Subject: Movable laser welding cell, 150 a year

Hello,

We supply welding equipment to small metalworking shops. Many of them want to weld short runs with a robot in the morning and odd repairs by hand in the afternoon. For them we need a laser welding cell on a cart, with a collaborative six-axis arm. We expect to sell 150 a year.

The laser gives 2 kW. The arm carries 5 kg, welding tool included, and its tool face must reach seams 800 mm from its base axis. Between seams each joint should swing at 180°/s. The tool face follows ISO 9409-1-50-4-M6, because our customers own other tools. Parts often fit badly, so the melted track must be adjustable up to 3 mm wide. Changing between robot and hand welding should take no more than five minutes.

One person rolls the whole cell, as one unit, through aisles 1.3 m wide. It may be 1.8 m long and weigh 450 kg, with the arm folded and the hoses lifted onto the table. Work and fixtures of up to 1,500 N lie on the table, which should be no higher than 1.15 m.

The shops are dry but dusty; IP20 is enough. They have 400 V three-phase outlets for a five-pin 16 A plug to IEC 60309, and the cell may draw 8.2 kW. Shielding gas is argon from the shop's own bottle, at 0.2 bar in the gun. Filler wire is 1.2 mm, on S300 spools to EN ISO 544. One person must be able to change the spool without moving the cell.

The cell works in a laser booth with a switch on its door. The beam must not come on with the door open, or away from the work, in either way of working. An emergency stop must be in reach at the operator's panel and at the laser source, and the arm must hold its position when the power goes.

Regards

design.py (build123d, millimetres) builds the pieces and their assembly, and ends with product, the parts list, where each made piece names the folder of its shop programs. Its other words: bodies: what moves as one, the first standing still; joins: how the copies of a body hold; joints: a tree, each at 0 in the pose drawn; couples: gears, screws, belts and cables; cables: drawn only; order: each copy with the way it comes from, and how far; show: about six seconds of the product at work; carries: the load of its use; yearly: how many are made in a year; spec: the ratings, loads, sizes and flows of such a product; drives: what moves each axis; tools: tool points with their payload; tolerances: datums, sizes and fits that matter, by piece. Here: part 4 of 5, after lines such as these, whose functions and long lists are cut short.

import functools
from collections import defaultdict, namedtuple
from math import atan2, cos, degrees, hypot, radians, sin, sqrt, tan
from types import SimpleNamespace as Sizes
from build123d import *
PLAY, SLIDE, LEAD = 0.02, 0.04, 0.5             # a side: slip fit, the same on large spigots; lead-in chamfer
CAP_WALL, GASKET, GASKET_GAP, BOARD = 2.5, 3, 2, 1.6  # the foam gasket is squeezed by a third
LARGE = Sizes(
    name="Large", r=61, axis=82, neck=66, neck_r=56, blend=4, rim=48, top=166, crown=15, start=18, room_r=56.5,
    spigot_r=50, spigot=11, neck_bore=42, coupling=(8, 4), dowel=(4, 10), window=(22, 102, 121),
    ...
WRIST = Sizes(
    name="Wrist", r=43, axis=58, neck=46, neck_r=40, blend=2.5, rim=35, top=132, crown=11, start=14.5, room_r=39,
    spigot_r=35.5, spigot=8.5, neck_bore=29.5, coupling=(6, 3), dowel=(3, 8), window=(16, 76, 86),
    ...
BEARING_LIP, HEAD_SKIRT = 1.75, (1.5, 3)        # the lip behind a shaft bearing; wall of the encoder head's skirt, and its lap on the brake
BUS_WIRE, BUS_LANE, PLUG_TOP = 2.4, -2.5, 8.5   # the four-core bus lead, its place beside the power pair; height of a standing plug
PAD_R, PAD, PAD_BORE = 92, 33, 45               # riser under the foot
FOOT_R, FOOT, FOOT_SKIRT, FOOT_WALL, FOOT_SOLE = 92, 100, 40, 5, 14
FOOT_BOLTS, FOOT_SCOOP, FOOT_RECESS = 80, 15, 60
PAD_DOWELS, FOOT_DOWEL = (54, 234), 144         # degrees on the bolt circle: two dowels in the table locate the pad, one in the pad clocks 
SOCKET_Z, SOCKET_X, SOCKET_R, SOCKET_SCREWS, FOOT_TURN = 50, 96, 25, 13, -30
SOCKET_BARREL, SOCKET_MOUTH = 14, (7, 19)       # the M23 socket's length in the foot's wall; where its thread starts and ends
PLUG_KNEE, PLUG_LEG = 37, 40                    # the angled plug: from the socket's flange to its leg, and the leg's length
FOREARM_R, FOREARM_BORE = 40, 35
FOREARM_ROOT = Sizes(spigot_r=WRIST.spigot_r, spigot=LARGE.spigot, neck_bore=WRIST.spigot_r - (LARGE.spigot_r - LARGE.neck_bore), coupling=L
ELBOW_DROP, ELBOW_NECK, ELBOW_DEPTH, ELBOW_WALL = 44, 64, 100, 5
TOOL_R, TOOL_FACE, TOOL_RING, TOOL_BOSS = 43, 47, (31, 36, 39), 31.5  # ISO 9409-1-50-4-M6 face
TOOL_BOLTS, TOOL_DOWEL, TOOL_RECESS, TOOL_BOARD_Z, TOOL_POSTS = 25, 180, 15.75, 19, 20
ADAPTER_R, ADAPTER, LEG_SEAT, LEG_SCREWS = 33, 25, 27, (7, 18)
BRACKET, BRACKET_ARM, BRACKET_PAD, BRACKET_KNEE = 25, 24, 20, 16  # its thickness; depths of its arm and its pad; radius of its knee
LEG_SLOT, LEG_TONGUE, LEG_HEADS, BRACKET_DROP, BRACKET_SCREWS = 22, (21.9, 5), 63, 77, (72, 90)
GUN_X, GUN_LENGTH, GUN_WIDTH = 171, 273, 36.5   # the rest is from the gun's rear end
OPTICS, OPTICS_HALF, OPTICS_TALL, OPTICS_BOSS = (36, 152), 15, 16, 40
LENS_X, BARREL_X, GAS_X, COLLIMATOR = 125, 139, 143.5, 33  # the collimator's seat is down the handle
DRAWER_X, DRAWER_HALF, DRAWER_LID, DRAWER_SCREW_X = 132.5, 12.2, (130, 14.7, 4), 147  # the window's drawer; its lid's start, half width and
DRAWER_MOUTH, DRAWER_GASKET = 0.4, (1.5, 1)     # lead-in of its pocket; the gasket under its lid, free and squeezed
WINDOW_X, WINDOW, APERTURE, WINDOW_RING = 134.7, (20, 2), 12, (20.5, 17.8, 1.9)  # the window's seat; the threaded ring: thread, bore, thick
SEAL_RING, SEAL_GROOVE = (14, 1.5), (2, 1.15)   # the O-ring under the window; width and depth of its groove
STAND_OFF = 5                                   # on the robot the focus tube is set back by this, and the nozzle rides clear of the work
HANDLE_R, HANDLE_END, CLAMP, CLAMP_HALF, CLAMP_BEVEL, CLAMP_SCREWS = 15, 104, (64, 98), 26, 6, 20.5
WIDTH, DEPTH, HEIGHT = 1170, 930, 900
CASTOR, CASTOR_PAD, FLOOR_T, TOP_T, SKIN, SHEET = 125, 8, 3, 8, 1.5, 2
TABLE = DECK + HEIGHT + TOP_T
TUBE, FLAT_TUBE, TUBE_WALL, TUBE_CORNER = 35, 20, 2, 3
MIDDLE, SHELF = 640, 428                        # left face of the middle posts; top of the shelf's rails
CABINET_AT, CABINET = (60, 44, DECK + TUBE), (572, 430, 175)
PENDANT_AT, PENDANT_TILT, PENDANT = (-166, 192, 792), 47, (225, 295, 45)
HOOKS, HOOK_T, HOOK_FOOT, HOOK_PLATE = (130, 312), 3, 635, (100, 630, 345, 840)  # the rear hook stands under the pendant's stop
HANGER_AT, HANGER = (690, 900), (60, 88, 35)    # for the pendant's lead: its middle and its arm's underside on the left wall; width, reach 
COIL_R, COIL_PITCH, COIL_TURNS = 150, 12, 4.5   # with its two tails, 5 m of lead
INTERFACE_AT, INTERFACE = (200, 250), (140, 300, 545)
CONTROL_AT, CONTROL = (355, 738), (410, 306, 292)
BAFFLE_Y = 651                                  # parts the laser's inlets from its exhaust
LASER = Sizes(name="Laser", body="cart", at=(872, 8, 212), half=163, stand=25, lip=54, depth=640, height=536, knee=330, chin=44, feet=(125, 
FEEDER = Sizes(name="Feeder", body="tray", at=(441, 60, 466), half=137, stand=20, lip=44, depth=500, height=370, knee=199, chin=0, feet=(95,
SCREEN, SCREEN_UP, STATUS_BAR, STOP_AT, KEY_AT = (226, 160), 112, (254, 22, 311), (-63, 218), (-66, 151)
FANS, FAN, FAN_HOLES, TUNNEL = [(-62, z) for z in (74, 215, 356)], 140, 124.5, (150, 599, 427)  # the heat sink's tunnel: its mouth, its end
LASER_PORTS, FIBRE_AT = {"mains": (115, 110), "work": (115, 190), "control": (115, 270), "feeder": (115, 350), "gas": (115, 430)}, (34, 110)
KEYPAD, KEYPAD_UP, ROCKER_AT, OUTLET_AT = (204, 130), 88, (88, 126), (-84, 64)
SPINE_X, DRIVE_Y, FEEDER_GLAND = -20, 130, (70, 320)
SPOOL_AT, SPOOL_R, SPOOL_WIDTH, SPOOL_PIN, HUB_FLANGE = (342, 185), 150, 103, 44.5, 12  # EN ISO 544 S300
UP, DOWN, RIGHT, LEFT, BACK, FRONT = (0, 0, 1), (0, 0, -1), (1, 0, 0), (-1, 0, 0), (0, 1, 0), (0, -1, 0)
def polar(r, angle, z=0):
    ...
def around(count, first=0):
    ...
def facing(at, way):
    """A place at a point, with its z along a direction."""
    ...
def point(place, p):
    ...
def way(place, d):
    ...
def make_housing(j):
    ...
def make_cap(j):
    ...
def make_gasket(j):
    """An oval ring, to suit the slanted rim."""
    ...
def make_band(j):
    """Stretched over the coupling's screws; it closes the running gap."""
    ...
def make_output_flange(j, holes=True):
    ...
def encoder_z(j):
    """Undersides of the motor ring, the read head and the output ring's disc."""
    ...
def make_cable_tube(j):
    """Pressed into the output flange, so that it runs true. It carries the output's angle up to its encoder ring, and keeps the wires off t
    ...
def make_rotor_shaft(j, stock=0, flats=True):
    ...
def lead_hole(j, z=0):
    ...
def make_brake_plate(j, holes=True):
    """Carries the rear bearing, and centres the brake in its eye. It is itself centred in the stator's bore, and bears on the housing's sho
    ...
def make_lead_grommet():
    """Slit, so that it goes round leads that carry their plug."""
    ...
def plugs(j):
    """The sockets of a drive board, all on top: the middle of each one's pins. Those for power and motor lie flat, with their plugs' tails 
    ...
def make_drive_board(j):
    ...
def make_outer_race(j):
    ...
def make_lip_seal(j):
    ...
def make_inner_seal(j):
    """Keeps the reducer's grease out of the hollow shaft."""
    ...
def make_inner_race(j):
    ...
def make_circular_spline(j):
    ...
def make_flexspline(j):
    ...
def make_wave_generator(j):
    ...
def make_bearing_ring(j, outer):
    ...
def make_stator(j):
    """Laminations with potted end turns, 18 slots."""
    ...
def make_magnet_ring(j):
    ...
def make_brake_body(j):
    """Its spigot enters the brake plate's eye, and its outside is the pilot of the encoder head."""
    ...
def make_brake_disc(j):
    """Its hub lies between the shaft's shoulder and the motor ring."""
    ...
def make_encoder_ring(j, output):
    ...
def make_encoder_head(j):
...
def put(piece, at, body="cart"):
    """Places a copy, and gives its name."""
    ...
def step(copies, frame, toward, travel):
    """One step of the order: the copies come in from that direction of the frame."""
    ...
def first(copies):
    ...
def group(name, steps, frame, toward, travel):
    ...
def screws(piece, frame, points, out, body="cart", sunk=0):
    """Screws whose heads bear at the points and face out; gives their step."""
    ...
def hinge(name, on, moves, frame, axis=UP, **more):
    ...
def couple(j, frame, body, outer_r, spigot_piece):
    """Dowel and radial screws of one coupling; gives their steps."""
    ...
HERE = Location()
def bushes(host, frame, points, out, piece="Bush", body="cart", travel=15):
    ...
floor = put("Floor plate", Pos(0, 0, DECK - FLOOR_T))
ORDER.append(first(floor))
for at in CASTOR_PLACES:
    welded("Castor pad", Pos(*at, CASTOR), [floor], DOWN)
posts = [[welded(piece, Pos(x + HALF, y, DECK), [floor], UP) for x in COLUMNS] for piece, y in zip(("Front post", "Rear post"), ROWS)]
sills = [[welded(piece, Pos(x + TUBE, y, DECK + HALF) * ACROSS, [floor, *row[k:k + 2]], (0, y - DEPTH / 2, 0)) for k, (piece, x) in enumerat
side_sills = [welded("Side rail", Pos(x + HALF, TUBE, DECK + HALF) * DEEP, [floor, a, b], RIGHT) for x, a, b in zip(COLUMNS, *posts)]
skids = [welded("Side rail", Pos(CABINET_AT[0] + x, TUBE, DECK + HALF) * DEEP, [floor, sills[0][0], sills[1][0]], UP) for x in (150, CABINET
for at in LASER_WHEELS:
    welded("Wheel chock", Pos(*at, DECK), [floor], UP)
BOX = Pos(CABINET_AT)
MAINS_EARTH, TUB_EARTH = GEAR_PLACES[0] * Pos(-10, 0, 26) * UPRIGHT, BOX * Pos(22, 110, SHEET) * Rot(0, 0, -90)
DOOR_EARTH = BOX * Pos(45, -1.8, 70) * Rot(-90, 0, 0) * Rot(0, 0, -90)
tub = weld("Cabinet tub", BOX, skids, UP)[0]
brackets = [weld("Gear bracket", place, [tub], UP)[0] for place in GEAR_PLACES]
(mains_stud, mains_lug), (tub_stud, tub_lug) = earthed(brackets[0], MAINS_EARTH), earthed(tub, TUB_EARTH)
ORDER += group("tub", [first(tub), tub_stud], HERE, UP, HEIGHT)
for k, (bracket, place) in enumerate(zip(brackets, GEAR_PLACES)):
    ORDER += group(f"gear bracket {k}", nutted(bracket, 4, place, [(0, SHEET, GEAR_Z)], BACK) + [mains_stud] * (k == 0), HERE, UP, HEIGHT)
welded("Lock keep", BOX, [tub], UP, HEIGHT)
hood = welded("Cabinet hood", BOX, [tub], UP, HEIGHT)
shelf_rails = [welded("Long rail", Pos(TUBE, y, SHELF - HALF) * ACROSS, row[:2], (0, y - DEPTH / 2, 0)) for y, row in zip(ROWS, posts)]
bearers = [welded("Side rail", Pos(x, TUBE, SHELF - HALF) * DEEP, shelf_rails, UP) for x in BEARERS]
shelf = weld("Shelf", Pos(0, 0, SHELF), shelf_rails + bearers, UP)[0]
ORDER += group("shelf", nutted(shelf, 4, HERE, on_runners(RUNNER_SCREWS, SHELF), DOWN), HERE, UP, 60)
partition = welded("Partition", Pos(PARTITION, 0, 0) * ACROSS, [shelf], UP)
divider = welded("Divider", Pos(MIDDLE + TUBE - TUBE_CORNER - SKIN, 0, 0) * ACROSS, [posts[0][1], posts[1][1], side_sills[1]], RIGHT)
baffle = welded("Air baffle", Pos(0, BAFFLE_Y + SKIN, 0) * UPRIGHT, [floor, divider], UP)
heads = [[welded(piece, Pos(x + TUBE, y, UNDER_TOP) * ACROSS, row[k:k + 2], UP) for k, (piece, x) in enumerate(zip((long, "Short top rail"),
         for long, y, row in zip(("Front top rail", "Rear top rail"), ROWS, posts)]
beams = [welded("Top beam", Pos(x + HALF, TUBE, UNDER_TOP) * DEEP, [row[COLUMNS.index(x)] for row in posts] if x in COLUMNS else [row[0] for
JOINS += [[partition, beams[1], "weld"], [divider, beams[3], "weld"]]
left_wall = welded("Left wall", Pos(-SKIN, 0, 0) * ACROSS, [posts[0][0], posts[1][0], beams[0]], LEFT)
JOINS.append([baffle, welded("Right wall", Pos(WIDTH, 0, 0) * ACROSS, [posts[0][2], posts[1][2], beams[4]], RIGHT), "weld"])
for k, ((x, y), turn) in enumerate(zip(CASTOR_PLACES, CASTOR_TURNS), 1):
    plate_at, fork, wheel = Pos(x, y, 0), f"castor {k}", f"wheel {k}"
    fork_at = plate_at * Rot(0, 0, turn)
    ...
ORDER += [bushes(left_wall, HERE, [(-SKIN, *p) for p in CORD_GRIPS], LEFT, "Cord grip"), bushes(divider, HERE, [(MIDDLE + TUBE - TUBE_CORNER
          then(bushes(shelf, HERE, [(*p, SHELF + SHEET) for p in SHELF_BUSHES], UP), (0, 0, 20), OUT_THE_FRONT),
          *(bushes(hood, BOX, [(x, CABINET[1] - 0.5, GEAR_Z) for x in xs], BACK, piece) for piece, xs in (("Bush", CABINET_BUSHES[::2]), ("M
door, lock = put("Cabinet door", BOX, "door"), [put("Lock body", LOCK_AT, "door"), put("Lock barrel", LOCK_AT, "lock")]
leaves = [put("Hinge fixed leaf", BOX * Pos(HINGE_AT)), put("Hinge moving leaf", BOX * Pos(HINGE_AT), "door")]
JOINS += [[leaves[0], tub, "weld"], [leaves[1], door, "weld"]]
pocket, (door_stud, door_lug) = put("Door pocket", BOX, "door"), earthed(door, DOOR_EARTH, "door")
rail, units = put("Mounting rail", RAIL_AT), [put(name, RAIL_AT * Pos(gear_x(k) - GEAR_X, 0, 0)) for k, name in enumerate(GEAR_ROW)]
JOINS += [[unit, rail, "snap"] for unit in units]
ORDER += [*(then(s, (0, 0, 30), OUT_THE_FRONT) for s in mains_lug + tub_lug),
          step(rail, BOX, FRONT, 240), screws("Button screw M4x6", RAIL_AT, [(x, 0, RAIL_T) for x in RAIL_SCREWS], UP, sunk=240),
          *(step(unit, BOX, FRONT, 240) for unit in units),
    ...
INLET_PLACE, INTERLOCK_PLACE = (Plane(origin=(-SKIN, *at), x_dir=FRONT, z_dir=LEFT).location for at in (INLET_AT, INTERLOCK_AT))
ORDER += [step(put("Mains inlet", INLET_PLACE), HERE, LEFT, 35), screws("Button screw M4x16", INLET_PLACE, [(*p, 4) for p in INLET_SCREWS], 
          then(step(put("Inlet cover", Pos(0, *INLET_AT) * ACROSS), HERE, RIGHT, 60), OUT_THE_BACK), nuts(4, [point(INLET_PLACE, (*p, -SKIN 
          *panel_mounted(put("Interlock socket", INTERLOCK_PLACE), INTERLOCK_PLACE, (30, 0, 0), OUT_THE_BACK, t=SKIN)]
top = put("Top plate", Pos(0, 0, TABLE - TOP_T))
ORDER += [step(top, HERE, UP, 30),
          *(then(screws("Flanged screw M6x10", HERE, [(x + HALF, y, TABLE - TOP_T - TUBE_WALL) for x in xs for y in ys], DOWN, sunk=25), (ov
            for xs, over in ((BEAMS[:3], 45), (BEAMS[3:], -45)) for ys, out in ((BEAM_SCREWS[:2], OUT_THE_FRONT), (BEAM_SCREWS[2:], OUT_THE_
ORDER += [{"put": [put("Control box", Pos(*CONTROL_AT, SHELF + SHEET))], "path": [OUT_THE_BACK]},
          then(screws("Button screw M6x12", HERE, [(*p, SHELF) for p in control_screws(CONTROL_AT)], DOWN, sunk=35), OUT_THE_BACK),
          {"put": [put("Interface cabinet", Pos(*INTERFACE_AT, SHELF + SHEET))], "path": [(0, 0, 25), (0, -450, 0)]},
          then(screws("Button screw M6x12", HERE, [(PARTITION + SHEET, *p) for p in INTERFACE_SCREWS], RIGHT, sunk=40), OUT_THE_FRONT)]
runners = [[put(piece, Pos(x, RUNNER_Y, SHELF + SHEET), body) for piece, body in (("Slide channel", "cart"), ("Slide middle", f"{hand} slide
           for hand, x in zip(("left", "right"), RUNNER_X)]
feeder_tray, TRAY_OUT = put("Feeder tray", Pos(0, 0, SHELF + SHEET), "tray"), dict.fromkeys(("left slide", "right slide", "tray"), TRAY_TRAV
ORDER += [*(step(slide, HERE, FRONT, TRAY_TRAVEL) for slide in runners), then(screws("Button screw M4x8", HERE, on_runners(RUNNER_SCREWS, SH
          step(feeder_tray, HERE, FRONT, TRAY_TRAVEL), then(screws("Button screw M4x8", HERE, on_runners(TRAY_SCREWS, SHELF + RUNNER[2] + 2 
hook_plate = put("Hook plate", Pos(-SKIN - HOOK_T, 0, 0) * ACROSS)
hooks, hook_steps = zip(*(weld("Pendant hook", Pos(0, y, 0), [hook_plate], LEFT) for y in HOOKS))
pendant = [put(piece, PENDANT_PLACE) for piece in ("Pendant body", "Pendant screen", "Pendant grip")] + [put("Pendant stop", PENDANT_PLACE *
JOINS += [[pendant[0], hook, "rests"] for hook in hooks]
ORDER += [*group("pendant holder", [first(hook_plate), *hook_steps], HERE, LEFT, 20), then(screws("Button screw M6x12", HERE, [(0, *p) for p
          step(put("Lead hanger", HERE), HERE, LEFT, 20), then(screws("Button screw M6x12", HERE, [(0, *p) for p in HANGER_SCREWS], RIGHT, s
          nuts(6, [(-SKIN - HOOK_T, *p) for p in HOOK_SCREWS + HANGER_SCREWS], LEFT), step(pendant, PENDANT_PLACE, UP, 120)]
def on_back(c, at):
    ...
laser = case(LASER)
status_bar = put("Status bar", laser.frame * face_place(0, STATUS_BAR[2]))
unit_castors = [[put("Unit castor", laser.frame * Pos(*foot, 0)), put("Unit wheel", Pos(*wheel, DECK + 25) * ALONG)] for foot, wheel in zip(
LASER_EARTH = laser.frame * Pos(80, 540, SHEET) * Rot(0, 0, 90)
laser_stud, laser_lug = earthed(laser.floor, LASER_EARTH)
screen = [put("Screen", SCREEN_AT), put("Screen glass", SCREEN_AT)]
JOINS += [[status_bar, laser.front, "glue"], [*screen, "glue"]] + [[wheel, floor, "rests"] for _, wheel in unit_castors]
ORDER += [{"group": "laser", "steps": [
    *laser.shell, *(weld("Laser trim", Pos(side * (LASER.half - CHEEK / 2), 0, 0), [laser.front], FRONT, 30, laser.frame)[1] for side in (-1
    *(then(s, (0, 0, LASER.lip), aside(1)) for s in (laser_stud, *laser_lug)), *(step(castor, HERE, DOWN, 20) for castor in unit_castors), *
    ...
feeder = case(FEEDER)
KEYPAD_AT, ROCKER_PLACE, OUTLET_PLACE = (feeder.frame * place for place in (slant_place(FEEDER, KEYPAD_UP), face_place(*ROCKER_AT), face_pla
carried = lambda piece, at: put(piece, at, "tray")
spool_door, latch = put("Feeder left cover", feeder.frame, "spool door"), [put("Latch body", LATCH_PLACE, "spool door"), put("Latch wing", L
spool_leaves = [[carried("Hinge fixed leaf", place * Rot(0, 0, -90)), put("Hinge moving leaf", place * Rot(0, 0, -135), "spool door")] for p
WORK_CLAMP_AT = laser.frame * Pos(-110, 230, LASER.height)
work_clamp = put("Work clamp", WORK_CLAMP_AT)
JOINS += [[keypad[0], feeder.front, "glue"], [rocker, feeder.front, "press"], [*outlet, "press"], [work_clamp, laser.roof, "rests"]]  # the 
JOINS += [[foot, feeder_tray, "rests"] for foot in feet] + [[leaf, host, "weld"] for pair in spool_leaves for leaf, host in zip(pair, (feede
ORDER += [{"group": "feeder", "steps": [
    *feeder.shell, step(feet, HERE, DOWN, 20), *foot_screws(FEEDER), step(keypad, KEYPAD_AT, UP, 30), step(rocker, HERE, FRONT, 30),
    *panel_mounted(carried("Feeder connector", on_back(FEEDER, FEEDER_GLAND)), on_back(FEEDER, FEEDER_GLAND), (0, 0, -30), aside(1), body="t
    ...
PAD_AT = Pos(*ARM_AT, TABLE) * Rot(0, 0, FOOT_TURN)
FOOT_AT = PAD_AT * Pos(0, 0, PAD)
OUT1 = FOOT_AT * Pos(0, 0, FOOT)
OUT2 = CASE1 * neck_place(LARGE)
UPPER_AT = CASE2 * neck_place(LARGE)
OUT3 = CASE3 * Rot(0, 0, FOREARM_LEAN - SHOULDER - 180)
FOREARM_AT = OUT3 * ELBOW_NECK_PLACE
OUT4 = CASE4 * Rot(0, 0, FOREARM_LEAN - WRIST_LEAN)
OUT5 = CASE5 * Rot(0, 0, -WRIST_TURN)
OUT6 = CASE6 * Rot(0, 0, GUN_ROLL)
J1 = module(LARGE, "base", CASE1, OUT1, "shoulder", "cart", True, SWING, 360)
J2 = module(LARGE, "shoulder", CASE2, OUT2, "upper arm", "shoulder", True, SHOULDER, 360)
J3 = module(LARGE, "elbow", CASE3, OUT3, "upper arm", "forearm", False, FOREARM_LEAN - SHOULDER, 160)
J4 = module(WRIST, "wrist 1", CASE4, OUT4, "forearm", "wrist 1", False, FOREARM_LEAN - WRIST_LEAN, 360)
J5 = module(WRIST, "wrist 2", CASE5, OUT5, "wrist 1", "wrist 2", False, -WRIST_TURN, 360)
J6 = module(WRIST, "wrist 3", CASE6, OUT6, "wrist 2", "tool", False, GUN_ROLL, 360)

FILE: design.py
SOCKET_AT = FOOT_AT * Plane(origin=(SOCKET_X, 0, SOCKET_Z), x_dir=UP, z_dir=(1, 0, 0)).location
foot, elbow, tool_flange = put("Foot", FOOT_AT), put("Elbow", OUT3, "forearm"), put("Tool flange", OUT6, "tool")
light_ring, guide_button = put("Light ring", OUT6, "tool"), put("Guide button", OUT6, "tool")
tool_port = put("Tool port", OUT6 * facing(polar(TOOL_R, TOOL_PORT_ANGLE, TOOL_PORT_Z), polar(1, TOOL_PORT_ANGLE)), "tool")
TOOL_BOARD_AT = OUT6 * Pos(0, 0, -TOOL_BOARD_Z)
pad, table_dowels = put("Arm pad", PAD_AT), [put("Dowel 6x14", PAD_AT * Pos(polar(FOOT_BOLTS, a, -7))) for a in PAD_DOWELS]
foot_dowel = put("Dowel 6x14", FOOT_AT * Pos(polar(FOOT_BOLTS, FOOT_DOWEL, -7)))
JOINS += [[light_ring, tool_flange, "glue"], [guide_button, tool_flange, "glue"], [tool_port, tool_flange, "glue"], [foot_dowel, pad, "press"]] + [[dowel, top, "press"] for dowel in table_dowels]
ORDER += [
    step(table_dowels, PAD_AT, UP, 15), *group("pad", [first(pad), step(foot_dowel, PAD_AT, UP, 15)], PAD_AT, UP, 20),
    step(foot, FOOT_AT, UP, 20), screws("Cap screw M8x55", FOOT_AT, [h.at for h in foot_bolt_holes()], UP),
    *group("J1", J1.build, OUT1, UP, 25), *couple(LARGE, OUT1, "cart", LARGE.flange_r, foot),
    step(put("Foot socket", SOCKET_AT), SOCKET_AT, UP, SOCKET_BARREL + 10),
    screws("Cap screw M3x8", SOCKET_AT, [(x, y, 3) for x in (-SOCKET_SCREWS, SOCKET_SCREWS) for y in (-SOCKET_SCREWS, SOCKET_SCREWS)], UP),
    *group("J2", J2.build, OUT2, UP, 25), *couple(LARGE, OUT2, "shoulder", LARGE.flange_r, J1.housing),
    step(put("Upper tube", UPPER_AT, "upper arm"), UPPER_AT, UP, 25), *couple(LARGE, UPPER_AT, "upper arm", LARGE.neck_r, J2.housing),
    *group("J3", J3.build, UPPER_AT, UP, 25), *couple(LARGE, UPPER_AT * far_end(UPPER_TUBE), "upper arm", LARGE.neck_r, J3.housing),
    step(elbow, OUT3, DOWN, 25), *couple(LARGE, OUT3, "forearm", LARGE.flange_r, elbow),
    step(put("Forearm tube", FOREARM_AT, "forearm"), FOREARM_AT, UP, 25), *couple(FOREARM_ROOT, FOREARM_AT, "forearm", FOREARM_R, elbow),
    *group("J4", J4.build, FOREARM_AT, UP, 25), *couple(WRIST, FOREARM_AT * far_end(FOREARM_TUBE), "forearm", FOREARM_R, J4.housing),
    *group("J5", J5.build, OUT4, DOWN, 25), *couple(WRIST, OUT4, "wrist 1", WRIST.flange_r, J5.housing),
    *group("J6", J6.build, OUT5, DOWN, 25), *couple(WRIST, OUT5, "wrist 2", WRIST.flange_r, J6.housing),
    *group("tool flange", [
        first(tool_flange), step(light_ring, OUT6, DOWN, 25),
        step([put("Post M3x6", OUT6 * Pos(polar(TOOL_POSTS, a, -TOOL_BOARD_Z - 6)), "tool") for a in (90, 270)], OUT6, UP, 45),
        step(put("Tool board", TOOL_BOARD_AT, "tool"), OUT6, UP, 35),
        screws("Cap screw M3x6", TOOL_BOARD_AT, [polar(TOOL_POSTS, a, BOARD) for a in (90, 270)], UP, "tool"),
        step(guide_button, OUT6, (-1, 0, 0), 25), step(tool_port, OUT6, polar(1, TOOL_PORT_ANGLE), 25)], OUT6, DOWN, 25),
    *couple(WRIST, OUT6, "tool", WRIST.flange_r, tool_flange),
    *(s for joint in (J1, J2, J3, J4, J5, J6) for s in joint.close),
    step(put("Arm plug", SOCKET_AT), SOCKET_AT, UP, 20), bushes(top, HERE, [(*ARM_CABLE_AT, TABLE)], UP, "Table grip", travel=25)]


# ---------------------------------------------------------------- Gun
MOUNT = OUT6 * Plane(origin=(0, 0, -TOOL_FACE), x_dir=DOWN, z_dir=LEFT).location
GUN = MOUNT * Pos(GUN_X, 0, 0)
FLANGE, BARREL, HANDLE = MOUNT * ALONG, GUN * ALONG, GUN * HANDLE_AT
held = lambda piece, at: put(piece, at, "tool")
tool_dowel = held("Dowel 6x14", FLANGE * Pos(polar(TOOL_BOLTS, TOOL_DOWEL, -7)))
adapter, saddle, clamp_cap = held("Adapter", FLANGE), held("Clamp saddle", HANDLE), held("Clamp cap", HANDLE)
optics, handle_tube, cuff, nose = held("Optics body", GUN), held("Handle tube", HANDLE), held("Cuff", HANDLE), held("Nose", BARREL)
galvo, fibre_plug, receiver, breakout = [held("Wobble motor", BARREL), put("Wobble mirror", BARREL, "mirror")], held("Fibre plug", HANDLE), held("Fibre receiver", HANDLE), held("Breakout", HANDLE)
collimator, trigger, shells = held("Collimator", HANDLE * facing((0, 0, COLLIMATOR), DOWN)), held("Trigger", GUN), [held(f"{hand} gun shell", GUN) for hand in ("Right", "Left")]
GUIDE, SLEEVE_AT = GUN * ROLLED, GUN * ROLLED * GUIDE_AT
guide_pin, galvo_pin = held("Dowel 2x6", GUIDE * facing((OPTICS[1] - 3.5, *GUIDE_PIN), RIGHT)), held("Dowel 2x6", GUN * facing((OPTICS[0] + 3.5, *GALVO_PIN), LEFT))
gun_dowel, contact = held("Dowel 4x20", HANDLE * facing((4 - HANDLE_R, 0, GUN_DOWEL), LEFT)), held("Contact pin", GUN * CONTACT_AT)
guide_arm, guide_sleeve, drawer_gasket = held("Guide arm", GUIDE), held("Guide sleeve", SLEEVE_AT), held("Drawer gasket", GUN * Pos(0, 0, OPTICS_TALL - DRAWER_GASKET[1]))
SENSOR_AT = HANDLE * facing(polar(HANDLE_R + SENSOR_GAP, SENSOR_ANGLE, SENSOR_Z), polar(1, SENSOR_ANGLE))
sensor = held("Clamp sensor", SENSOR_AT)
JOINS += [[guide_pin, optics, "press"], [galvo_pin, optics, "press"], [tool_dowel, tool_flange, "press"], [gun_dowel, saddle, "press"], [contact, nose, "press"],
          [collimator, handle_tube, "glue"], [trigger, shells[0], "glue"], [guide_sleeve, guide_arm, "glue"], [handle_tube, optics, "glue"], [sensor, saddle, "glue"], [drawer_gasket, optics, "glue"],
          [saddle, handle_tube, "clamp"], [clamp_cap, handle_tube, "clamp"], [breakout, fibre_plug, "clamp"],
          [cuff, handle_tube, "press"]]  # the cuff is laced tight
hinge("wobble", "tool", "mirror", BARREL, range=[-WOBBLE, WOBBLE])
DRIVES.append({"joint": "wobble", "by": galvo, "rated": 0.01, "peak": 0.03, "speed": 750})
set_screw = lambda length, frame, r, z, side=1: screws(f"Set screw M4x{length}", frame, [(side * (r - PLAY + length), 0, z)], (side, 0, 0), "tool")
barrel_screws = [screws("Set screw M3x4", GUN, [(x, PLAY - 14, 0)], FRONT, "tool") for x in BARREL_SET_SCREWS]
ORDER += [
    step(tool_dowel, FLANGE, UP, 20), step(adapter, FLANGE, UP, 20),
    screws("Sunk screw M6x35", FLANGE, [polar(TOOL_BOLTS, a, ADAPTER - 0.18) for a in around(4, 45)], UP, "tool"),
    step(held("Hand grip", FLANGE), FLANGE, UP, 20), screws("Cap screw M5x55", FLANGE, [h.at for h in hand_grip_holes()], UP, "tool"),
    step(held("Bracket", MOUNT), MOUNT, DOWN, 20), screws("Cap screw M5x45", MOUNT, [h.at for h in leg_holes()], DOWN, "tool", sunk=BRACKET_KNEE),
    *group("saddle", [first(saddle), step(gun_dowel, HANDLE, LEFT, 25), step(sensor, SENSOR_AT, UP, 25)], HANDLE, RIGHT, 20), screws("Sunk screw M5x20", HANDLE, [(-HANDLE_R - 0.4, 0, z) for z in BRACKET_SCREWS], RIGHT, "tool"),
    *group("gun", [
        first(optics), step(galvo_pin, GUN, LEFT, 10), step(galvo, GUN, LEFT, 45), screws("Cap screw M3x8", GUN, [(OPTICS[0] - GALVO_FLANGE[1], *p) for p in GALVO_SCREWS], LEFT, "tool", sunk=20),
        step(held("Focus lens", BARREL * Pos(0, 0, LENS_X + 3) * Rot(180, 0, 0)), GUN, RIGHT, 50), step(held("Lens spacer", BARREL), GUN, RIGHT, 50), barrel_screws[0],
        step(held("Gas elbow", GUN * Pos(GAS_X, 0, -OPTICS_TALL)), GUN, DOWN, 15), step(guide_pin, GUN, RIGHT, 10),
        *group("wire guide", [first(guide_arm), step(guide_sleeve, SLEEVE_AT, UP, 15), screws("Set screw M3x4", SLEEVE_AT, [h.at for h in sleeve_holes()], RIGHT, "tool")], GUN, RIGHT, 20),
        step(nose, GUN, RIGHT, 30), barrel_screws[1], step(held("Focus tube", BARREL * Pos(0, 0, -STAND_OFF)), GUN, RIGHT, 45), set_screw(6, BARREL, 7, FOCUS_SCREW_X, -1),
        step(contact, GUN * CONTACT_AT, UP, 15), step(held("Nozzle", GUIDE * ALONG * Pos(0, 0, -STAND_OFF)), GUN, RIGHT, 20),
        *group("handle", [first(handle_tube), step(collimator, HANDLE, DOWN, 15), step(receiver, HANDLE, UP, 20)], HANDLE, UP, 25), set_screw(5, HANDLE, 10, OPTICS_BOSS - 7),
        {**step(fibre_plug, HANDLE, UP, QBH_NOSE + 5), "turn": {"at": point(HANDLE, (0, 0, 0)), "axis": way(HANDLE, UP), "angle": BAYONET}},
        step(shells[0], GUN, FRONT, 25), step(trigger, GUN, BACK, 25), step(shells[1], GUN, BACK, 25),
        *(screws("Sunk screw M3x8", GUN, [(x, side * (GUN_WIDTH / 2 - 0.19), z) for x, z in SHELL_SCREWS], (0, side, 0), "tool") for side in (-1, 1)),
        step(breakout, HANDLE, UP, 40), {"put": [cuff], "in_place": "tied"}, step(drawer_gasket, GUN, UP, 15),
        *group("drawer", [first(held("Window drawer", GUN)), *(step(held(piece, BARREL * Pos(0, 0, x)), GUN, RIGHT, 25) for piece, x in
                          (("Window seal", WINDOW_X - SEAL_GROOVE[1] / 2), ("Window", WINDOW_X), ("Window ring", WINDOW_X + WINDOW[1])))], GUN, UP, 40),
        step(held("Drawer screw", GUN * Pos(DRAWER_SCREW_X, 0, OPTICS_TALL + DRAWER_LID[2])), GUN, UP, 15)], HANDLE, RIGHT, 40),
    step(clamp_cap, HANDLE, RIGHT, 30), step([held("Clamp knob", HANDLE * facing(h.at, RIGHT)) for h in clamp_holes(False)], HANDLE, RIGHT, 40)]

# ================================================================ Cables
def via(body, frame, p, heading):
    return [body, point(frame, p), way(frame, Vector(*heading).normalized())]


def back(points):
    return [[body, p, [-v for v in heading]] for body, p, heading in points[::-1]]


def cable(d, points, finish="black rubber"):
    CABLES.append({"d": d, "finish": finish, "through": points})


def fixed(d, frame, *points, finish="black rubber", body="cart"):
    cable(d, [via(body, frame, *p) for p in points], finish)


def hanging(points, start, end, body="cart"):
    """A free run: at each point it heads from the one before to the one after."""
    chain = [Vector(*p) for p in (start, *points, end)]
    return [via(body, HERE, b, (b - a).normalized() + (c - b).normalized()) for a, b, c in zip(chain, chain[1:], chain[2:])]


def over_the_board(m, plug, to):
    """From a standing socket on a drive board, in a half circle to another place, where it heads down."""
    top, a, b = m.j.board_z + BOARD, Vector(*plugs(m.j)[plug]), Vector(*to[:2])
    rise = Vector(0, 0, top + PLUG_TOP)
    return [via(m.body, m.case, a + (0, 0, top), UP), via(m.body, m.case, a + rise, UP),
            via(m.body, m.case, (a + b) / 2 + rise + (0, 0, (b - a).length / 2), b - a), via(m.body, m.case, b + rise, DOWN)]


def off_the_board(m, plug, size, d, heading, aside):
    """One core from a flat socket of that size: through its plug, and over the board's edge until it heads down. Gives its points and the last one's place."""
    ahead, bend = Vector(*heading), 3 * d + 0.1
    pin = Vector(*plugs(m.j)[plug], m.j.board_z + BOARD + size.wire) + Vector(*UP).cross(ahead) * aside
    tail = pin + ahead * size.plug
    down = tail + (ahead + DOWN) * bend
    return [via(m.body, m.case, p, to) for p, to in ((pin, ahead), (tail, ahead), (down, DOWN))], down


def lane(size, core):
    """Across a neck: the bus lead (core 0), and beside it the power pair (-1 and 1)."""
    return 1 + size.poles[0] * (1 + core) / 2 if core else BUS_LANE


def down_the_tube(m, core, size=None):
    """From the board, through the hollow shaft, to the floor of the output flange. It twists along the tube."""
    j, size = m.j, size or m.j
    if core:
        plug, heading = ("tube power", BACK) if size is j else ("wrist power", RIGHT)
        start, down = off_the_board(m, plug, size, size.wire, heading, core * size.poles[0] / 2)
    else:
        down = Vector(0, BUS_WIRE)
        start = over_the_board(m, "tube bus", tuple(down))
    return start + [via(m.body, m.case, (down.X, down.Y, j.plate_top), DOWN), via(m.output_body, m.output, (0, -lane(size, core), j.spigot + 1), DOWN)]


def out_of_the_neck(m, core, ahead=None):
    """From the board, over its rim and through the window. ahead is how far above the neck's axis it leaves; without it, it turns onto that axis."""
    j, (_, low, high) = m.j, m.j.window
    y, rim = lane(j, core), (j.board_r + j.room_r) / 2
    start = off_the_board(m, "neck power", j, j.wire, RIGHT, core * j.poles[0] / 2)[0] if core else over_the_board(m, "neck bus", (rim, y))
    start += [via(m.body, m.case, (rim, y, (low + high) / 2 + 1.12 * j.bend), DOWN)]
    if ahead:
        return start + [via(m.body, m.case, (rim + 2 * j.bend, y, j.axis + ahead), RIGHT)]
    return start + [via(m.body, m.case, (j.neck + j.spigot + 1 - j.bend, y, j.axis + j.bend), DOWN)]


# Motor, brake and encoder leads come up beside the board; the motor's are plugged in from the side, the others from above
for m in (J1, J2, J3, J4, J5, J6):
    j, rim = m.j, (m.j.board_r + m.j.room_r) / 2
    for k, angle in zip((-1, 0, 1), around(3, -30)):
        through = Vector(lead_hole(j)) + polar(0.58 * j.phase, angle)
        cable(j.phase, off_the_board(m, "motor", j, j.phase, BACK, k * j.poles[1])[0] + [via(m.body, m.case, through + (0, 0, z), DOWN) for z in (j.plate_top + 1, j.stator[2] - 2)], "#2a55a8 plastic")
    for plug, d, r, z, colour in (("brake", 1.2, j.brake[0], j.plate_top + 6.5, "white plastic"), ("encoder", 2, j.brake[0] + HEAD_SKIRT[0], encoder_z(j)[1], "#8d8f92 plastic")):
        out = Vector(*plugs(j)[plug]).normalized()
        cable(d, over_the_board(m, plug, tuple(out * rim)) + [via(m.body, m.case, out * rim + (0, 0, z + 9), DOWN), via(m.body, m.case, out * r + (0, 0, z), -out)], colour)

for core, colour in ((1, "#c0281e plastic"), (-1, "black plastic"), (0, "#2f8f46 plastic")):
    large, wrist = (size.wire if core else BUS_WIRE for size in (LARGE, WRIST))
    across, pin = -lane(LARGE, core), 1.75 - lane(LARGE, core)
    cable(large, down_the_tube(J1, core) + [via("cart", FOOT_AT, *p) for p in (((0, across, FOOT - 5), DOWN), ((45, pin, SOCKET_Z), RIGHT), ((SOCKET_X - SOCKET_BARREL, pin, SOCKET_Z), RIGHT))], colour)
    cable(large, out_of_the_neck(J1, core) + back(down_the_tube(J2, core)), colour)
    cable(large, out_of_the_neck(J2, core, 20) + back(out_of_the_neck(J3, core, 20)), colour)
    thin = -core                                # red is plus, on pin 2 of every power socket; the wrist's sockets have that pin on the other side
    cable(wrist, down_the_tube(J3, thin, WRIST) + [via("forearm", OUT3, (x, -lane(WRIST, thin), z - ELBOW_DROP), to) for x, z, to in ((0, 30, DOWN), (30, 0, RIGHT))] + back(out_of_the_neck(J4, thin, 13)), colour)
    cable(wrist, down_the_tube(J4, thin) + back(out_of_the_neck(J5, thin)), colour)
    cable(wrist, down_the_tube(J5, thin) + back(out_of_the_neck(J6, thin)), colour)
    plug = TOOL_PLUGS["power" if core else "bus"]
    half_turn = [via("tool", TOOL_BOARD_AT, (plug[0] + core * WRIST.wire, plug[1], TOOL_BOARD_Z - 4), DOWN)] if core else []
    cable(wrist, down_the_tube(J6, thin) + half_turn + [via("tool", TOOL_BOARD_AT, (plug[0], plug[1] - core * TOOL_POLES / 2, BOARD), DOWN)], colour)

on_tool_board = lambda plug, y=0: [via("tool", TOOL_BOARD_AT * Pos(0, y), (*TOOL_PLUGS[plug], z), DOWN) for z in (9, BOARD)]
for y in (-1, 1):
    cable(1.2, [via("tool", OUT6, *p) for p in (((12 - TOOL_R, y, TOOL_BUTTON_Z), RIGHT), ((-27, y, TOOL_BUTTON_Z + 4), UP), ((-23, y, TOOL_BUTTON_Z + 8), RIGHT))] + on_tool_board("button", y))
cable(1.5, [via("tool", OUT6, (0, 13 - TOOL_R, TOOL_PORT_Z), BACK), via("tool", OUT6, (8, -16, -6), (0.5, 1, 0.4)), via("tool", OUT6, (13, 6, -3), BACK)] + on_tool_board("port"))
to_breakout = lambda angle: [via("tool", HANDLE, polar(BREAKOUT[1], angle, z), UP) for z in (BREAKOUT[0] - 6, BREAKOUT[0])]
beside_clamp = lambda x: [via("tool", HANDLE, (x, LEAD_LANE, z), UP) for z in (CLAMP[0] + 2, CLAMP[1] + 4)]
HOSE_ANGLE, BLUE = 50, "#2a55a8 plastic"
# The tool port's lead and the clamp sensor's run together over the bracket's arm
PORT_RUN = (((-TOOL_FACE - TOOL_PORT_Z, TOOL_R + 6, 0), BACK), ((-17, 66, 0), RIGHT), ((10, 47, -14), (0.5, -0.6, -0.7)), ((30, 22, -42), (0.5, -1, -0.4)), ((42, -4, -46), (0.5, -1, 0)), ((72, -19, -54), (1, 0, -0.3)))
from_port = lambda up: [via("tool", MOUNT * Pos(0, 0, up), *p) for p in PORT_RUN]
cable(4, from_port(-2.4) + [via("tool", MOUNT, (130, -19, -72), (1, 0, -0.2)), via("tool", HANDLE, (-22, 32, 108), (1, 0, 1))] + to_breakout(122))
cable(2.5, from_port(2.4) + [via("tool", MOUNT, (130, -27, -58), (1, -0.3, 0)), via("tool", SENSOR_AT, (0, 0, SENSOR[1]), DOWN)])
for k in (-1, 1):
    cable(1.1, [via("tool", HANDLE, *p) for p in (((TRIGGER_LEAD[0], 7, TRIGGER_LEAD[1] + 0.6 * k), BACK), ((TRIGGER_LEAD[0], 19, TRIGGER_LEAD[1] + 0.6 * k), BACK),
                                                  ((18 + k, LEAD_LANE + 3, 48 + k), (-0.7, 0, 1)))] + beside_clamp(10.6 + 0.6 * k) + to_breakout(74 - 2 * k))
cable(4, [via("tool", GUN, (x, 0, HOSE_Z), LEFT) for x in (GAS_X - 11, 90)]                                                       # gas
      + [via("tool", HANDLE, (HOSE_AHEAD, y, z), to) for y, z, to in ((0, 21, UP), (7, 33, (0, 1, 0.6)), (20, 41, (0, 1, 0.6)))] + beside_clamp(17) + to_breakout(HOSE_ANGLE), BLUE)
cable(1.1, [via("tool", GUN * CONTACT_AT, (0, 0, 13.5), UP)]                                                                       # sense lead
      + [via("tool", GUN, p, LEFT) for p in ((OPTICS[1] - 1, 12, -OPTICS_TALL - 0.6), (GAS_X - 15, SENSE_Y, -OPTICS_TALL - 0.6), (90, SENSE_Y, HOSE_Z))]
      + [via("tool", HANDLE, (HOSE_AHEAD, y, z), to) for y, z, to in ((-SENSE_Y, 21, UP), (5.4, 36, (0, 1, 0.6)), (18, 44, (0, 1, 0.8)))] + beside_clamp(13.5) + to_breakout(64))
cable(3, [via("tool", HANDLE, *p) for p in (((WOBBLE_LEAD[0], 0, WOBBLE_LEAD[1]), UP), ((WOBBLE_LEAD[0], 0, 36), UP), ((-33, 12, 47.5), (0.3, 1, 0.15)))] + beside_clamp(-8) + to_breakout(100))
for d, angle, colour in ((4, HOSE_ANGLE, BLUE), (5, 100, "black rubber")):                      # gas hose and gun lead, from the breakout into the sleeve
    cable(d, [via("tool", HANDLE, polar(BREAKOUT[1], angle, z), UP) for z in (BREAKOUT[0] + BREAKOUT[2], CUFF_END)], colour)

# The wire's liner is parked beside it with its cap on; to weld with wire, its nipple and the wire tube go into the guide sleeve
SLEEVE = [(45, -65, 1710), (55, -55, 1620), (20, -55, 1525), (-70, -55, 1420), (-150, -70, 1290), (-240, -75, 1140), (-360, -75, 955), (-495, -75, 795), (-600, -75, 660)]
LOOP = [SLEEVE[-1], (-720, -75, 530), (-765, -75, 385), (-725, -75, 255), (-565, -75, 155), (-320, -75, 95)]
FIBRE = [LOOP[-1], (-215, -40, 115), (-150, 30, 160), (-155, 170, 240), (-185, 340, 295)]
LINER = [(335, -50, 505), (245, -120, 400), (135, -155, 275), (-5, -170, 170), (-245, -170, 105), (-515, -165, 115), (-700, -160, 185), (-770, -155, 325), (-705, -150, 490),
         (-555, -130, 660), (-420, -110, 800), (-300, -95, 960), (-200, -92, 1130), (-140, -100, 1290), (-80, -85, 1425)]
CUFF_MOUTH = point(HANDLE, (0, 0, CUFF_END))
LINER_PLUG = facing((30, -85, 1710), (-0.75, -0.5, -0.4))
liner_end = [held("Liner end", LINER_PLUG), held("Liner cap", LINER_PLUG)]
ORDER.append(step(liner_end, LINER_PLUG, UP, 20))
sleeve = hanging(SLEEVE, CUFF_MOUTH, LOOP[1])
cable(48, [via("tool", HANDLE, (0, 0, CUFF_END - 4), UP)] + [["tool", *p[1:]] for p in sleeve[:2]] + sleeve[4:])
cable(28, hanging(LOOP, SLEEVE[-2], FIBRE[1]))
port = lambda name: (point(on_back(LASER, LASER_PORTS[name]), (0, 0, 24)), FRONT)
cable(10, hanging(FIBRE, LOOP[-2], (-220, 650, 310)) + [via("cart", HERE, *p) for p in (                    # the fibre runs unbroken, in bends of about 200
    ((-220, 650, CORD_GRIPS[0][1]), BACK), ((-10, *CORD_GRIPS[0]), RIGHT), ((20, *CORD_GRIPS[0]), RIGHT), ((MIDDLE + TUBE + 20, *DIVIDER_BUSHES[1]), RIGHT),
    *((point(on_back(LASER, FIBRE_AT), (0, 0, z)), FRONT) for z in (8, -10)))])
cable(7, [via("tray", OUTLET_PLACE, (0, 0, 16), UP)] + hanging(LINER, point(OUTLET_PLACE, (0, 0, 16)), (10, -80, 1560))
      + [via("tool", HERE, (70, -90, 1620), (0.3, 0.2, 1)), via("tool", HERE, (75, -55, 1690), (-0.3, 0.1, 1)), via("tool", LINER_PLUG, (0, 0, 0), UP)], "#a9aaa6 plastic")

# In the cart
BUSH_Z, CABINET_BACK = INLET_AT[1], CABINET_AT[1] + CABINET[1]
BOX_TOP, BOX_LEFT, INTERFACE_BACK = SHELF + SHEET + CONTROL[2], CONTROL_AT[0] - CONTROL[0] / 2, INTERFACE_AT[1] + INTERFACE[1] / 2
SHEATH_END, TERMINAL_DEPTH, CORE_BEND = CABINET_AT[1] + 290, 32, 18  # the leads are stripped behind the rail
EARTH, NEUTRAL, PHASES = "#9fc22b plastic", BLUE, ("#6b4226 plastic", "black plastic", "#8d8f92 plastic")
BREAKER_POLES, CONTACTOR_POLES, EARTH_WAYS = (-27, -9, 9, 27), (14, 0, -14), (-6, 6)  # the neutral is the breaker's first pole
hood_bush = lambda k, heading, y=CABINET_BACK: ((CABINET_AT[0] + CABINET_BUSHES[k], y, BUSH_Z), heading)
in_box = lambda x, y, up, heading: (point(BOX, (x, y, GEAR_Z + up)), heading)
to_lug = lambda place: (point(place, LUG_END), way(place, LEFT))
inward = lambda run: [(p, tuple(-v for v in heading)) for p, heading in run[::-1]]


def terminal(name, x, side, heading, bend=CORE_BEND, depth=TERMINAL_DEPTH, drop=0):
    """The way out of a terminal on top of a unit (side 1) or under it (-1), and round a quarter bend."""
    mouth = Vector(point(BOX, (gear_x(GEAR_ROW.index(name)) + x, GEAR_Y - depth, GEAR_Z + side * (SWITCHGEAR[name][1] / 2 + drop))))
    return [(mouth, (0, 0, side)), (mouth + (Vector(*heading) + (0, 0, side)) * bend, heading)]


MAINS_LEAD = [hood_bush(1, BACK, SHEATH_END), hood_bush(1, BACK, 600), ((155, INLET_AT[0], BUSH_Z), LEFT), (point(INLET_PLACE, (0, 0, -25)), LEFT)]
LASER_LEAD = [hood_bush(3, BACK, SHEATH_END), hood_bush(3, BACK, 680), ((MIDDLE + TUBE, *DIVIDER_BUSHES[0]), RIGHT), ((900, 770, 290), RIGHT), port("mains")]
CONTROL_LEAD = [hood_bush(2, BACK, SHEATH_END), hood_bush(2, BACK), ((520, 680, 310), (1, 1, 0.3)), ((*SHELF_BUSHES[0], SHELF - 40), UP), ((*SHELF_BUSHES[0], SHELF + 30), UP),
                ((BOX_LEFT + CONTROL[0], SHELF_BUSHES[0][1], SHELF + 70), LEFT)]
INTERFACE_LEAD = [((220, INTERFACE_BACK, 620), BACK), ((220, CONTROL_AT[1] - CONTROL[1] / 2, 620), BACK)]
for d, run in ((12, MAINS_LEAD), (12, LASER_LEAD), (8, CONTROL_LEAD), (8, INTERFACE_LEAD)):
    fixed(d, HERE, *run)
# Earth: each lead's core has its own way on the earth terminal, and runs on in its sheath; the live cores are drawn as far as the sheath
for d, run in ((3.5, [*terminal("Earth terminal", EARTH_WAYS[0], 1, BACK), *MAINS_LEAD]),
               (3.5, [*terminal("Earth terminal", EARTH_WAYS[1], 1, BACK), in_box(300, 215, 20, RIGHT), in_box(470, 225, 0, RIGHT), *LASER_LEAD]),
               (3, [*terminal("Earth terminal", EARTH_WAYS[1], -1, BACK), *CONTROL_LEAD]), (3, INTERFACE_LEAD),
               (3.5, [terminal("Earth terminal", EARTH_WAYS[0], -1, LEFT)[0], *terminal("Earth terminal", EARTH_WAYS[0], -1, LEFT, 14, drop=22), to_lug(MAINS_EARTH)])):
    fixed(d, HERE, *run, finish=EARTH)
cable(3.5, [via("door", DOOR_EARTH, LUG_END, RIGHT), via("cart", BOX, (35, 25, 130), BACK), via("cart", BOX, (22, 52, 60), DOWN), via("cart", HERE, *to_lug(TUB_EARTH))], EARTH)
for x, colour in zip(BREAKER_POLES, (NEUTRAL, *PHASES)):
    fixed(3.5, HERE, *terminal("Breaker", x, 1, BACK), MAINS_LEAD[0], finish=colour)
for x, to, bend, colour in zip(BREAKER_POLES[1:], CONTACTOR_POLES, (29, 21, 13.5), PHASES):
    fixed(3.5, HERE, *terminal("Breaker", x, -1, RIGHT, bend), inward(terminal("Contactor", to, -1, LEFT))[-1], finish=colour)
    fixed(3.5, HERE, *terminal("Contactor", to, 1, BACK), LASER_LEAD[0], finish=colour)
for x, colour in zip(BREAKER_POLES, (NEUTRAL, PHASES[0])):
    fixed(3, HERE, *terminal("Breaker", x, -1, BACK, depth=TERMINAL_DEPTH - 4), CONTROL_LEAD[0], finish=colour)
fixed(4, HERE, *terminal("Safety relay", 10, 1, RIGHT, 16, 60), *inward(terminal("Contactor", -14, 1, LEFT, 21, 60)))  # to the coil
fixed(6, HERE, *terminal("Safety relay", -10, -1, LEFT, 20, 60), in_box(CABINET_BUSHES[0], 230, -30, BACK), hood_bush(0, BACK, CABINET_BACK - 40), hood_bush(0, BACK),
      ((*SHELF_BUSHES[1], 350), UP), ((*SHELF_BUSHES[1], 480), UP), ((160, 480, 560), FRONT), ((160, INTERFACE_BACK, 560), FRONT))
fixed(5, HERE, (point(INTERLOCK_PLACE, (0, 0, -10)), RIGHT), ((180, 470, 600), FRONT), ((180, INTERFACE_BACK, 600), FRONT))
fixed(8, HERE, ((540, 700, BOX_TOP), UP), ((MIDDLE, *DIVIDER_BUSHES[2]), RIGHT), ((800, 760, 800), RIGHT), ((1040, 790, 600), DOWN), port("control"))
# The feeder's lead lies in a loop on the control box, long enough for the tray's travel
cable(8, [via("tray", on_back(FEEDER, FEEDER_GLAND), (0, 0, 24), UP)] + [via("cart", HERE, *p) for p in (
    ((400, 750, BOX_TOP + 6), LEFT), ((240, 750, BOX_TOP + 5), LEFT), ((180, 810, BOX_TOP + 5), BACK), ((240, 870, BOX_TOP + 5), RIGHT), ((480, 870, BOX_TOP + 6), RIGHT),
    ((MIDDLE, *DIVIDER_BUSHES[3]), RIGHT), ((800, 840, 800), RIGHT), ((980, 800, 680), DOWN), port("feeder"))])
# The work lead lies coiled on the laser, long enough to reach round the table's front edge to the work
cable(10, [via("cart", WORK_CLAMP_AT, (26.5, 115, 11), BACK), via("cart", WORK_CLAMP_AT, (26.5, 160, 6), BACK)]
      + [via("cart", laser.frame * Pos(10, 450, LASER.height), polar(90, 180 - 90 * k, 6 + 3 * k), polar(1, 90 - 90 * k)) for k in range(8)]
      + [via("cart", HERE, *p) for p in (((790, 470, 790), BACK), ((940, 570, 800), RIGHT), ((WORK_GRIP[0], BAFFLE_Y - 10, WORK_GRIP[1]), BACK), ((WORK_GRIP[0], BAFFLE_Y + 15, WORK_GRIP[1]), BACK),
                                         ((WORK_GRIP[0], 790, 600), DOWN), port("work"))])
# The arm's cable comes up through its grip in the table, and lies on the table round the foot to its plug
GRIP_X, GRIP_Y = ARM_CABLE_AT
fixed(10, HERE, ((480, 660, BOX_TOP), UP), ((480, 660, 850), UP), ((GRIP_X, 480, 975), FRONT), ((GRIP_X, GRIP_Y + 50, 975), FRONT), ((GRIP_X, GRIP_Y, TABLE - 19), UP), ((GRIP_X, GRIP_Y, TABLE + 3), UP),
      ((GRIP_X - 14, GRIP_Y - 32, TABLE + 38), (-0.4, -0.9, 0)),
      *((point(SOCKET_AT, p), way(SOCKET_AT, to)) for p, to in (((5.2 - PAD - SOCKET_Z, -38, PLUG_KNEE), BACK), ((-PLUG_LEG, 0, PLUG_KNEE), RIGHT))))
# The pendant's lead hangs in a coil behind it, and comes off turn by turn: it reaches round the cart, and out of the booth
COIL_Z, QUARTERS = HANGER_AT[1] + HOOK_T - sqrt((COIL_R - 5.2) ** 2 - (HANGER[0] / 2) ** 2), round(4 * COIL_TURNS)
coil = [((-20 - COIL_PITCH * (QUARTERS - k) / 4, HANGER_AT[0] + COIL_R * sin(radians(90 * k)), COIL_Z + COIL_R * cos(radians(90 * k))),
         (COIL_PITCH / COIL_R / radians(360), cos(radians(90 * k)), -sin(radians(90 * k)))) for k in range(QUARTERS + 1)]
fixed(10, HERE, (point(PENDANT_PLACE, (60, PENDANT[1] / 2, -22)), BACK), *coil, ((-25, 540, 650), (-0.1, -0.8, 0.6)), ((-55, CORD_GRIPS[1][0], CORD_GRIPS[1][1] - 45), UP),
      ((-10, *CORD_GRIPS[1]), RIGHT), ((14, *CORD_GRIPS[1]), RIGHT), ((90, 600, 740), BACK), ((BOX_LEFT, 680, 680), RIGHT))

# In the laser: the leads run to its supply and controller
SUPPLY_BACK, SUPPLY_FRONT, SUPPLY_TOP, INSIDE = 470, 160, 300, LASER.depth - 10
for d, *points in (
        (12, ((115, INSIDE, 110), FRONT), ((115, SUPPLY_BACK, 110), FRONT)), (8, ((115, INSIDE, 270), FRONT), ((115, SUPPLY_BACK, 270), FRONT)),
        (3, ((115, INSIDE, 190), FRONT), ((115, SUPPLY_BACK, 190), FRONT)),
        (6, ((115, INSIDE, 350), FRONT), ((115, 490, 350), FRONT), ((115, 440, SUPPLY_TOP), DOWN)), (5, ((32, INSIDE, 109), FRONT), ((32, 570, 109), FRONT)),                     # fibre
        (3, ((37, INSIDE, 108), FRONT), ((62, 595, 108), (1, -0.5, 0)), ((92, SUPPLY_BACK, 108), FRONT)), (10, ((70, 300, 150), LEFT), ((40, 300, 150), LEFT)),
        (4, ((115, LASER.depth - 45, 430), FRONT), ((134, 560, 390), DOWN), ((134, 570, 240), DOWN), ((74, 590, 135), (-1, 0, -0.6)), ((35, INSIDE, 113), BACK)),  # gas
        (3, ((108, LASER.depth - 45, 430), FRONT), ((90, 480, 420), FRONT), ((90, 380, SUPPLY_TOP), DOWN)),
        *((3, ((x + FAN / 2, 620, z + up), RIGHT), ((80, 570, z + up), FRONT), ((80, SUPPLY_BACK, min(z + up, 290)), FRONT)) for (x, z), up in zip(FANS, (-10, 15, -55))),  # fans
        *((4, ((x, y, z), BACK), ((20, 85, z), RIGHT), ((90, SUPPLY_FRONT, min(z, 280)), BACK)) for x, y, z in ((STOP_AT[0], 30, STOP_AT[1]), (KEY_AT[0], 30, KEY_AT[1]))),
        (3, ((0, 10, STATUS_BAR[2]), BACK), ((55, 75, 295), RIGHT), ((110, SUPPLY_FRONT, 280), BACK)),
        (5, (point(slant_place(LASER, SCREEN_UP), (80, 0, -30)), way(slant_place(LASER, 0), DOWN)), ((100, 220, SUPPLY_TOP), DOWN))):
    fixed(d, laser.frame, *points)
fixed(3.5, HERE, (point(laser.frame, (110, INSIDE, 104)), FRONT), (point(laser.frame, (88, 598, 50)), DOWN), to_lug(LASER_EARTH), finish=EARTH)

# In the feeder: the leads run to the keypad's driver, and the wire from the spool through the rolls to the outlet
keypad_back = lambda x: (point(slant_place(FEEDER, KEYPAD_UP), (x, -25, -20)), way(slant_place(FEEDER, 0), UP))
for d, *points in ((6, ((FEEDER_GLAND[0], FEEDER.depth - 10, FEEDER_GLAND[1]), FRONT), keypad_back(70)), (4, ((0, DRIVE_Y, OUTLET_AT[1] + 42), UP), ((0, 120, 200), UP), keypad_back(0)),
                   (3, ((ROCKER_AT[0], 22, ROCKER_AT[1]), BACK), ((60, 85, 185), UP), keypad_back(35))):
    fixed(d, feeder.frame, *points, body="tray")
fixed(1.2, feeder.frame, *(((OUTLET_AT[0], y, z), FRONT) for y, z in ((SPOOL_AT[0], SPOOL_AT[1] - SPOOL_R + 29.3), (DRIVE_Y + 80, OUTLET_AT[1]), (14, OUTLET_AT[1]))), finish="copper", body="tray")


def copies(piece, shape):
    return [place * shape for place in AT[piece]]


if __name__ == "__main__":
    assembly = Compound(children=[
        *copies("Large housing", make_housing(LARGE)),  # Large housing
        *copies("Large cap", make_cap(LARGE)),  # Large cap
        *copies("Large gasket", make_gasket(LARGE)),  # Large gasket
        *copies("Large band", make_band(LARGE)),  # Large band
        *copies("Large output flange", make_output_flange(LARGE)),  # Large output flange
        *copies("Large cable tube", make_cable_tube(LARGE)),  # Large cable tube
        *copies("Large rotor shaft", make_rotor_shaft(LARGE)),  # Large rotor shaft
        *copies("Large brake plate", make_brake_plate(LARGE)),  # Large brake plate
        *copies("Large drive board", make_drive_board(LARGE)),  # Large drive board
        *copies("Large output bearing outer race", make_outer_race(LARGE)),  # Large output bearing outer race
        *copies("Large output bearing inner race", make_inner_race(LARGE)),  # Large output bearing inner race
        *copies("Large lip seal", make_lip_seal(LARGE)),  # Large lip seal
        *copies("Large inner seal", make_inner_seal(LARGE)),  # Large inner seal
        *copies("Large circular spline", make_circular_spline(LARGE)),  # Large circular spline
        *copies("Large flexspline", make_flexspline(LARGE)),  # Large flexspline
        *copies("Large wave generator", make_wave_generator(LARGE)),  # Large wave generator

        *copies("Large stator", make_stator(LARGE)),  # Large stator
        *copies("Large magnet ring", make_magnet_ring(LARGE)),  # Large magnet ring
        *copies("Large bearing outer ring", make_bearing_ring(LARGE, True)),  # Large bearing outer ring
        *copies("Large bearing inner ring", make_bearing_ring(LARGE, False)),  # Large bearing inner ring
        *copies("Large brake body", make_brake_body(LARGE)),  # Large brake body
        *copies("Large brake disc", make_brake_disc(LARGE)),  # Large brake disc
        *copies("Large encoder head", make_encoder_head(LARGE)),  # Large encoder head
        *copies("Large motor encoder ring", make_encoder_ring(LARGE, False)),  # Large motor encoder ring
        *copies("Large output encoder ring", make_encoder_ring(LARGE, True)),  # Large output encoder ring
        *copies("Wrist housing", make_housing(WRIST)),  # Wrist housing
        *copies("Wrist cap", make_cap(WRIST)),  # Wrist cap
        *copies("Wrist gasket", make_gasket(WRIST)),  # Wrist gasket
        *copies("Wrist band", make_band(WRIST)),  # Wrist band
        *copies("Wrist output flange", make_output_flange(WRIST)),  # Wrist output flange
        *copies("Wrist cable tube", make_cable_tube(WRIST)),  # Wrist cable tube
        *copies("Wrist rotor shaft", make_rotor_shaft(WRIST)),  # Wrist rotor shaft
        *copies("Wrist brake plate", make_brake_plate(WRIST)),  # Wrist brake plate
        *copies("Wrist drive board", make_drive_board(WRIST)),  # Wrist drive board
        *copies("Wrist output bearing outer race", make_outer_race(WRIST)),  # Wrist output bearing outer race
        *copies("Wrist output bearing inner race", make_inner_race(WRIST)),  # Wrist output bearing inner race
        *copies("Wrist lip seal", make_lip_seal(WRIST)),  # Wrist lip seal
        *copies("Wrist inner seal", make_inner_seal(WRIST)),  # Wrist inner seal
        *copies("Wrist circular spline", make_circular_spline(WRIST)),  # Wrist circular spline
        *copies("Wrist flexspline", make_flexspline(WRIST)),  # Wrist flexspline
        *copies("Wrist wave generator", make_wave_generator(WRIST)),  # Wrist wave generator
        *copies("Wrist stator", make_stator(WRIST)),  # Wrist stator
        *copies("Wrist magnet ring", make_magnet_ring(WRIST)),  # Wrist magnet ring
        *copies("Wrist bearing outer ring", make_bearing_ring(WRIST, True)),  # Wrist bearing outer ring
        *copies("Wrist bearing inner ring", make_bearing_ring(WRIST, False)),  # Wrist bearing inner ring
        *copies("Wrist brake body", make_brake_body(WRIST)),  # Wrist brake body
        *copies("Wrist brake disc", make_brake_disc(WRIST)),  # Wrist brake disc
        *copies("Wrist encoder head", make_encoder_head(WRIST)),  # Wrist encoder head
        *copies("Wrist motor encoder ring", make_encoder_ring(WRIST, False)),  # Wrist motor encoder ring
        *copies("Wrist output encoder ring", make_encoder_ring(WRIST, True)),  # Wrist output encoder ring
        *copies("Arm pad", make_arm_pad()),  # Arm pad
        *copies("Foot", make_foot()),  # Foot
        *copies("Upper tube", make_upper_tube()),  # Upper tube
        *copies("Elbow", make_elbow()),  # Elbow
        *copies("Forearm tube", make_forearm_tube()),  # Forearm tube
        *copies("Tool flange", make_tool_flange()),  # Tool flange
        *copies("Light ring", make_light_ring()),  # Light ring
        *copies("Tool board", make_tool_board()),  # Tool board
        *copies("Lead grommet", make_lead_grommet()),  # Lead grommet
        *copies("Foot socket", make_foot_socket()),  # Foot socket
        *copies("Arm plug", make_arm_plug()),  # Arm plug
        *copies("Guide button", make_guide_button()),  # Guide button
        *copies("Tool port", make_tool_port()),  # Tool port
        *copies("Adapter", make_adapter()),  # Adapter
        *copies("Hand grip", make_hand_grip()),  # Hand grip
        *copies("Bracket", make_bracket()),  # Bracket
        *copies("Clamp saddle", make_clamp_half(True)),  # Clamp saddle
        *copies("Clamp cap", make_clamp_half(False)),  # Clamp cap
        *copies("Optics body", make_optics_body()),  # Optics body
        *copies("Right gun shell", make_gun_shell(-1)),  # Right gun shell
        *copies("Left gun shell", make_gun_shell(1)),  # Left gun shell
        *copies("Lens spacer", make_lens_spacer()),  # Lens spacer
        *copies("Window drawer", make_window_drawer()),  # Window drawer
        *copies("Drawer gasket", make_drawer_gasket()),  # Drawer gasket
        *copies("Nose", make_nose()),  # Nose
        *copies("Focus tube", make_focus_tube()),  # Focus tube
        *copies("Nozzle", make_nozzle()),  # Nozzle
        *copies("Handle tube", make_handle_tube()),  # Handle tube
        *copies("Guide arm", make_guide_arm()),  # Guide arm
        *copies("Guide sleeve", make_guide_sleeve()),  # Guide sleeve
        *copies("Clamp knob", make_clamp_knob()),  # Clamp knob
        *copies("Clamp sensor", make_clamp_sensor()),  # Clamp sensor
        *copies("Drawer screw", make_drawer_screw()),  # Drawer screw
        *copies("Trigger", make_trigger()),  # Trigger
        *copies("Wobble motor", make_wobble_motor()),  # Wobble motor
        *copies("Contact pin", make_contact_pin()),  # Contact pin
        *copies("Wobble mirror", make_wobble_mirror()),  # Wobble mirror
        *copies("Focus lens", make_lens(19.9, 3, 1.5)),  # Focus lens
        *copies("Window", make_lens(WINDOW[0] - 0.1, WINDOW[1], 0)),  # Window
        *copies("Collimator", make_lens(15.9, 3, 1.5)),  # Collimator
        *copies("Window seal", make_window_seal()),  # Window seal
        *copies("Window ring", make_window_ring()),  # Window ring
        *copies("Gas elbow", make_gas_elbow()),  # Gas elbow
        *copies("Fibre receiver", make_fibre_receiver()),  # Fibre receiver
        *copies("Fibre plug", make_fibre_plug()),  # Fibre plug
        *copies("Breakout", make_breakout()),  # Breakout
        *copies("Cuff", make_cuff()),  # Cuff
        *copies("Liner end", make_liner_end(False)),  # Liner end
        *copies("Liner cap", make_liner_end(True)),  # Liner cap
        *copies("Front post", make_tube(HEIGHT)),  # Front post
        *copies("Rear post", make_drilled_tube(HEIGHT, TUBE, post_holes())),  # Rear post
        *copies("Long rail", make_tube(LONG_RAIL)),  # Long rail
        *copies("Short rail", make_tube(SHORT_RAIL)),  # Short rail
        *copies("Side rail", make_tube(SIDE_RAIL)),  # Side rail
        *copies("Front top rail", make_drilled_tube(LONG_RAIL, FLAT_TUBE, front_rail_holes())),  # Front top rail
        *copies("Rear top rail", make_tube(LONG_RAIL, FLAT_TUBE)),  # Rear top rail
        *copies("Short top rail", make_tube(SHORT_RAIL, FLAT_TUBE)),  # Short top rail
        *copies("Top beam", make_drilled_tube(SIDE_RAIL, FLAT_TUBE, beam_holes(True) + beam_holes(False))),  # Top beam
        *copies("Castor pad", make_castor_pad()),  # Castor pad
        *copies("Wheel chock", make_wheel_chock()),  # Wheel chock
        *copies("Floor plate", make_floor_plate()),  # Floor plate
        *copies("Top plate", make_top_plate()),  # Top plate
        *copies("Left wall", make_left_wall()),  # Left wall
        *copies("Right wall", make_right_wall()),  # Right wall
        *copies("Rear wall", make_rear_wall()),  # Rear wall
        *copies("Divider", make_divider()),  # Divider
        *copies("Air baffle", make_air_baffle()),  # Air baffle
        *copies("Partition", make_partition()),  # Partition
        *copies("Shelf", make_shelf()),  # Shelf
        *copies("Feeder tray", make_feeder_tray()),  # Feeder tray
        *copies("Slide channel", make_runner(0)),  # Slide channel
        *copies("Slide middle", make_runner(1)),  # Slide middle
        *copies("Slide runner", make_runner(2)),  # Slide runner
        *copies("Cabinet tub", make_cabinet_tub()),  # Cabinet tub
        *copies("Cabinet hood", make_cabinet_hood()),  # Cabinet hood
        *copies("Gear bracket", make_gear_bracket()),  # Gear bracket
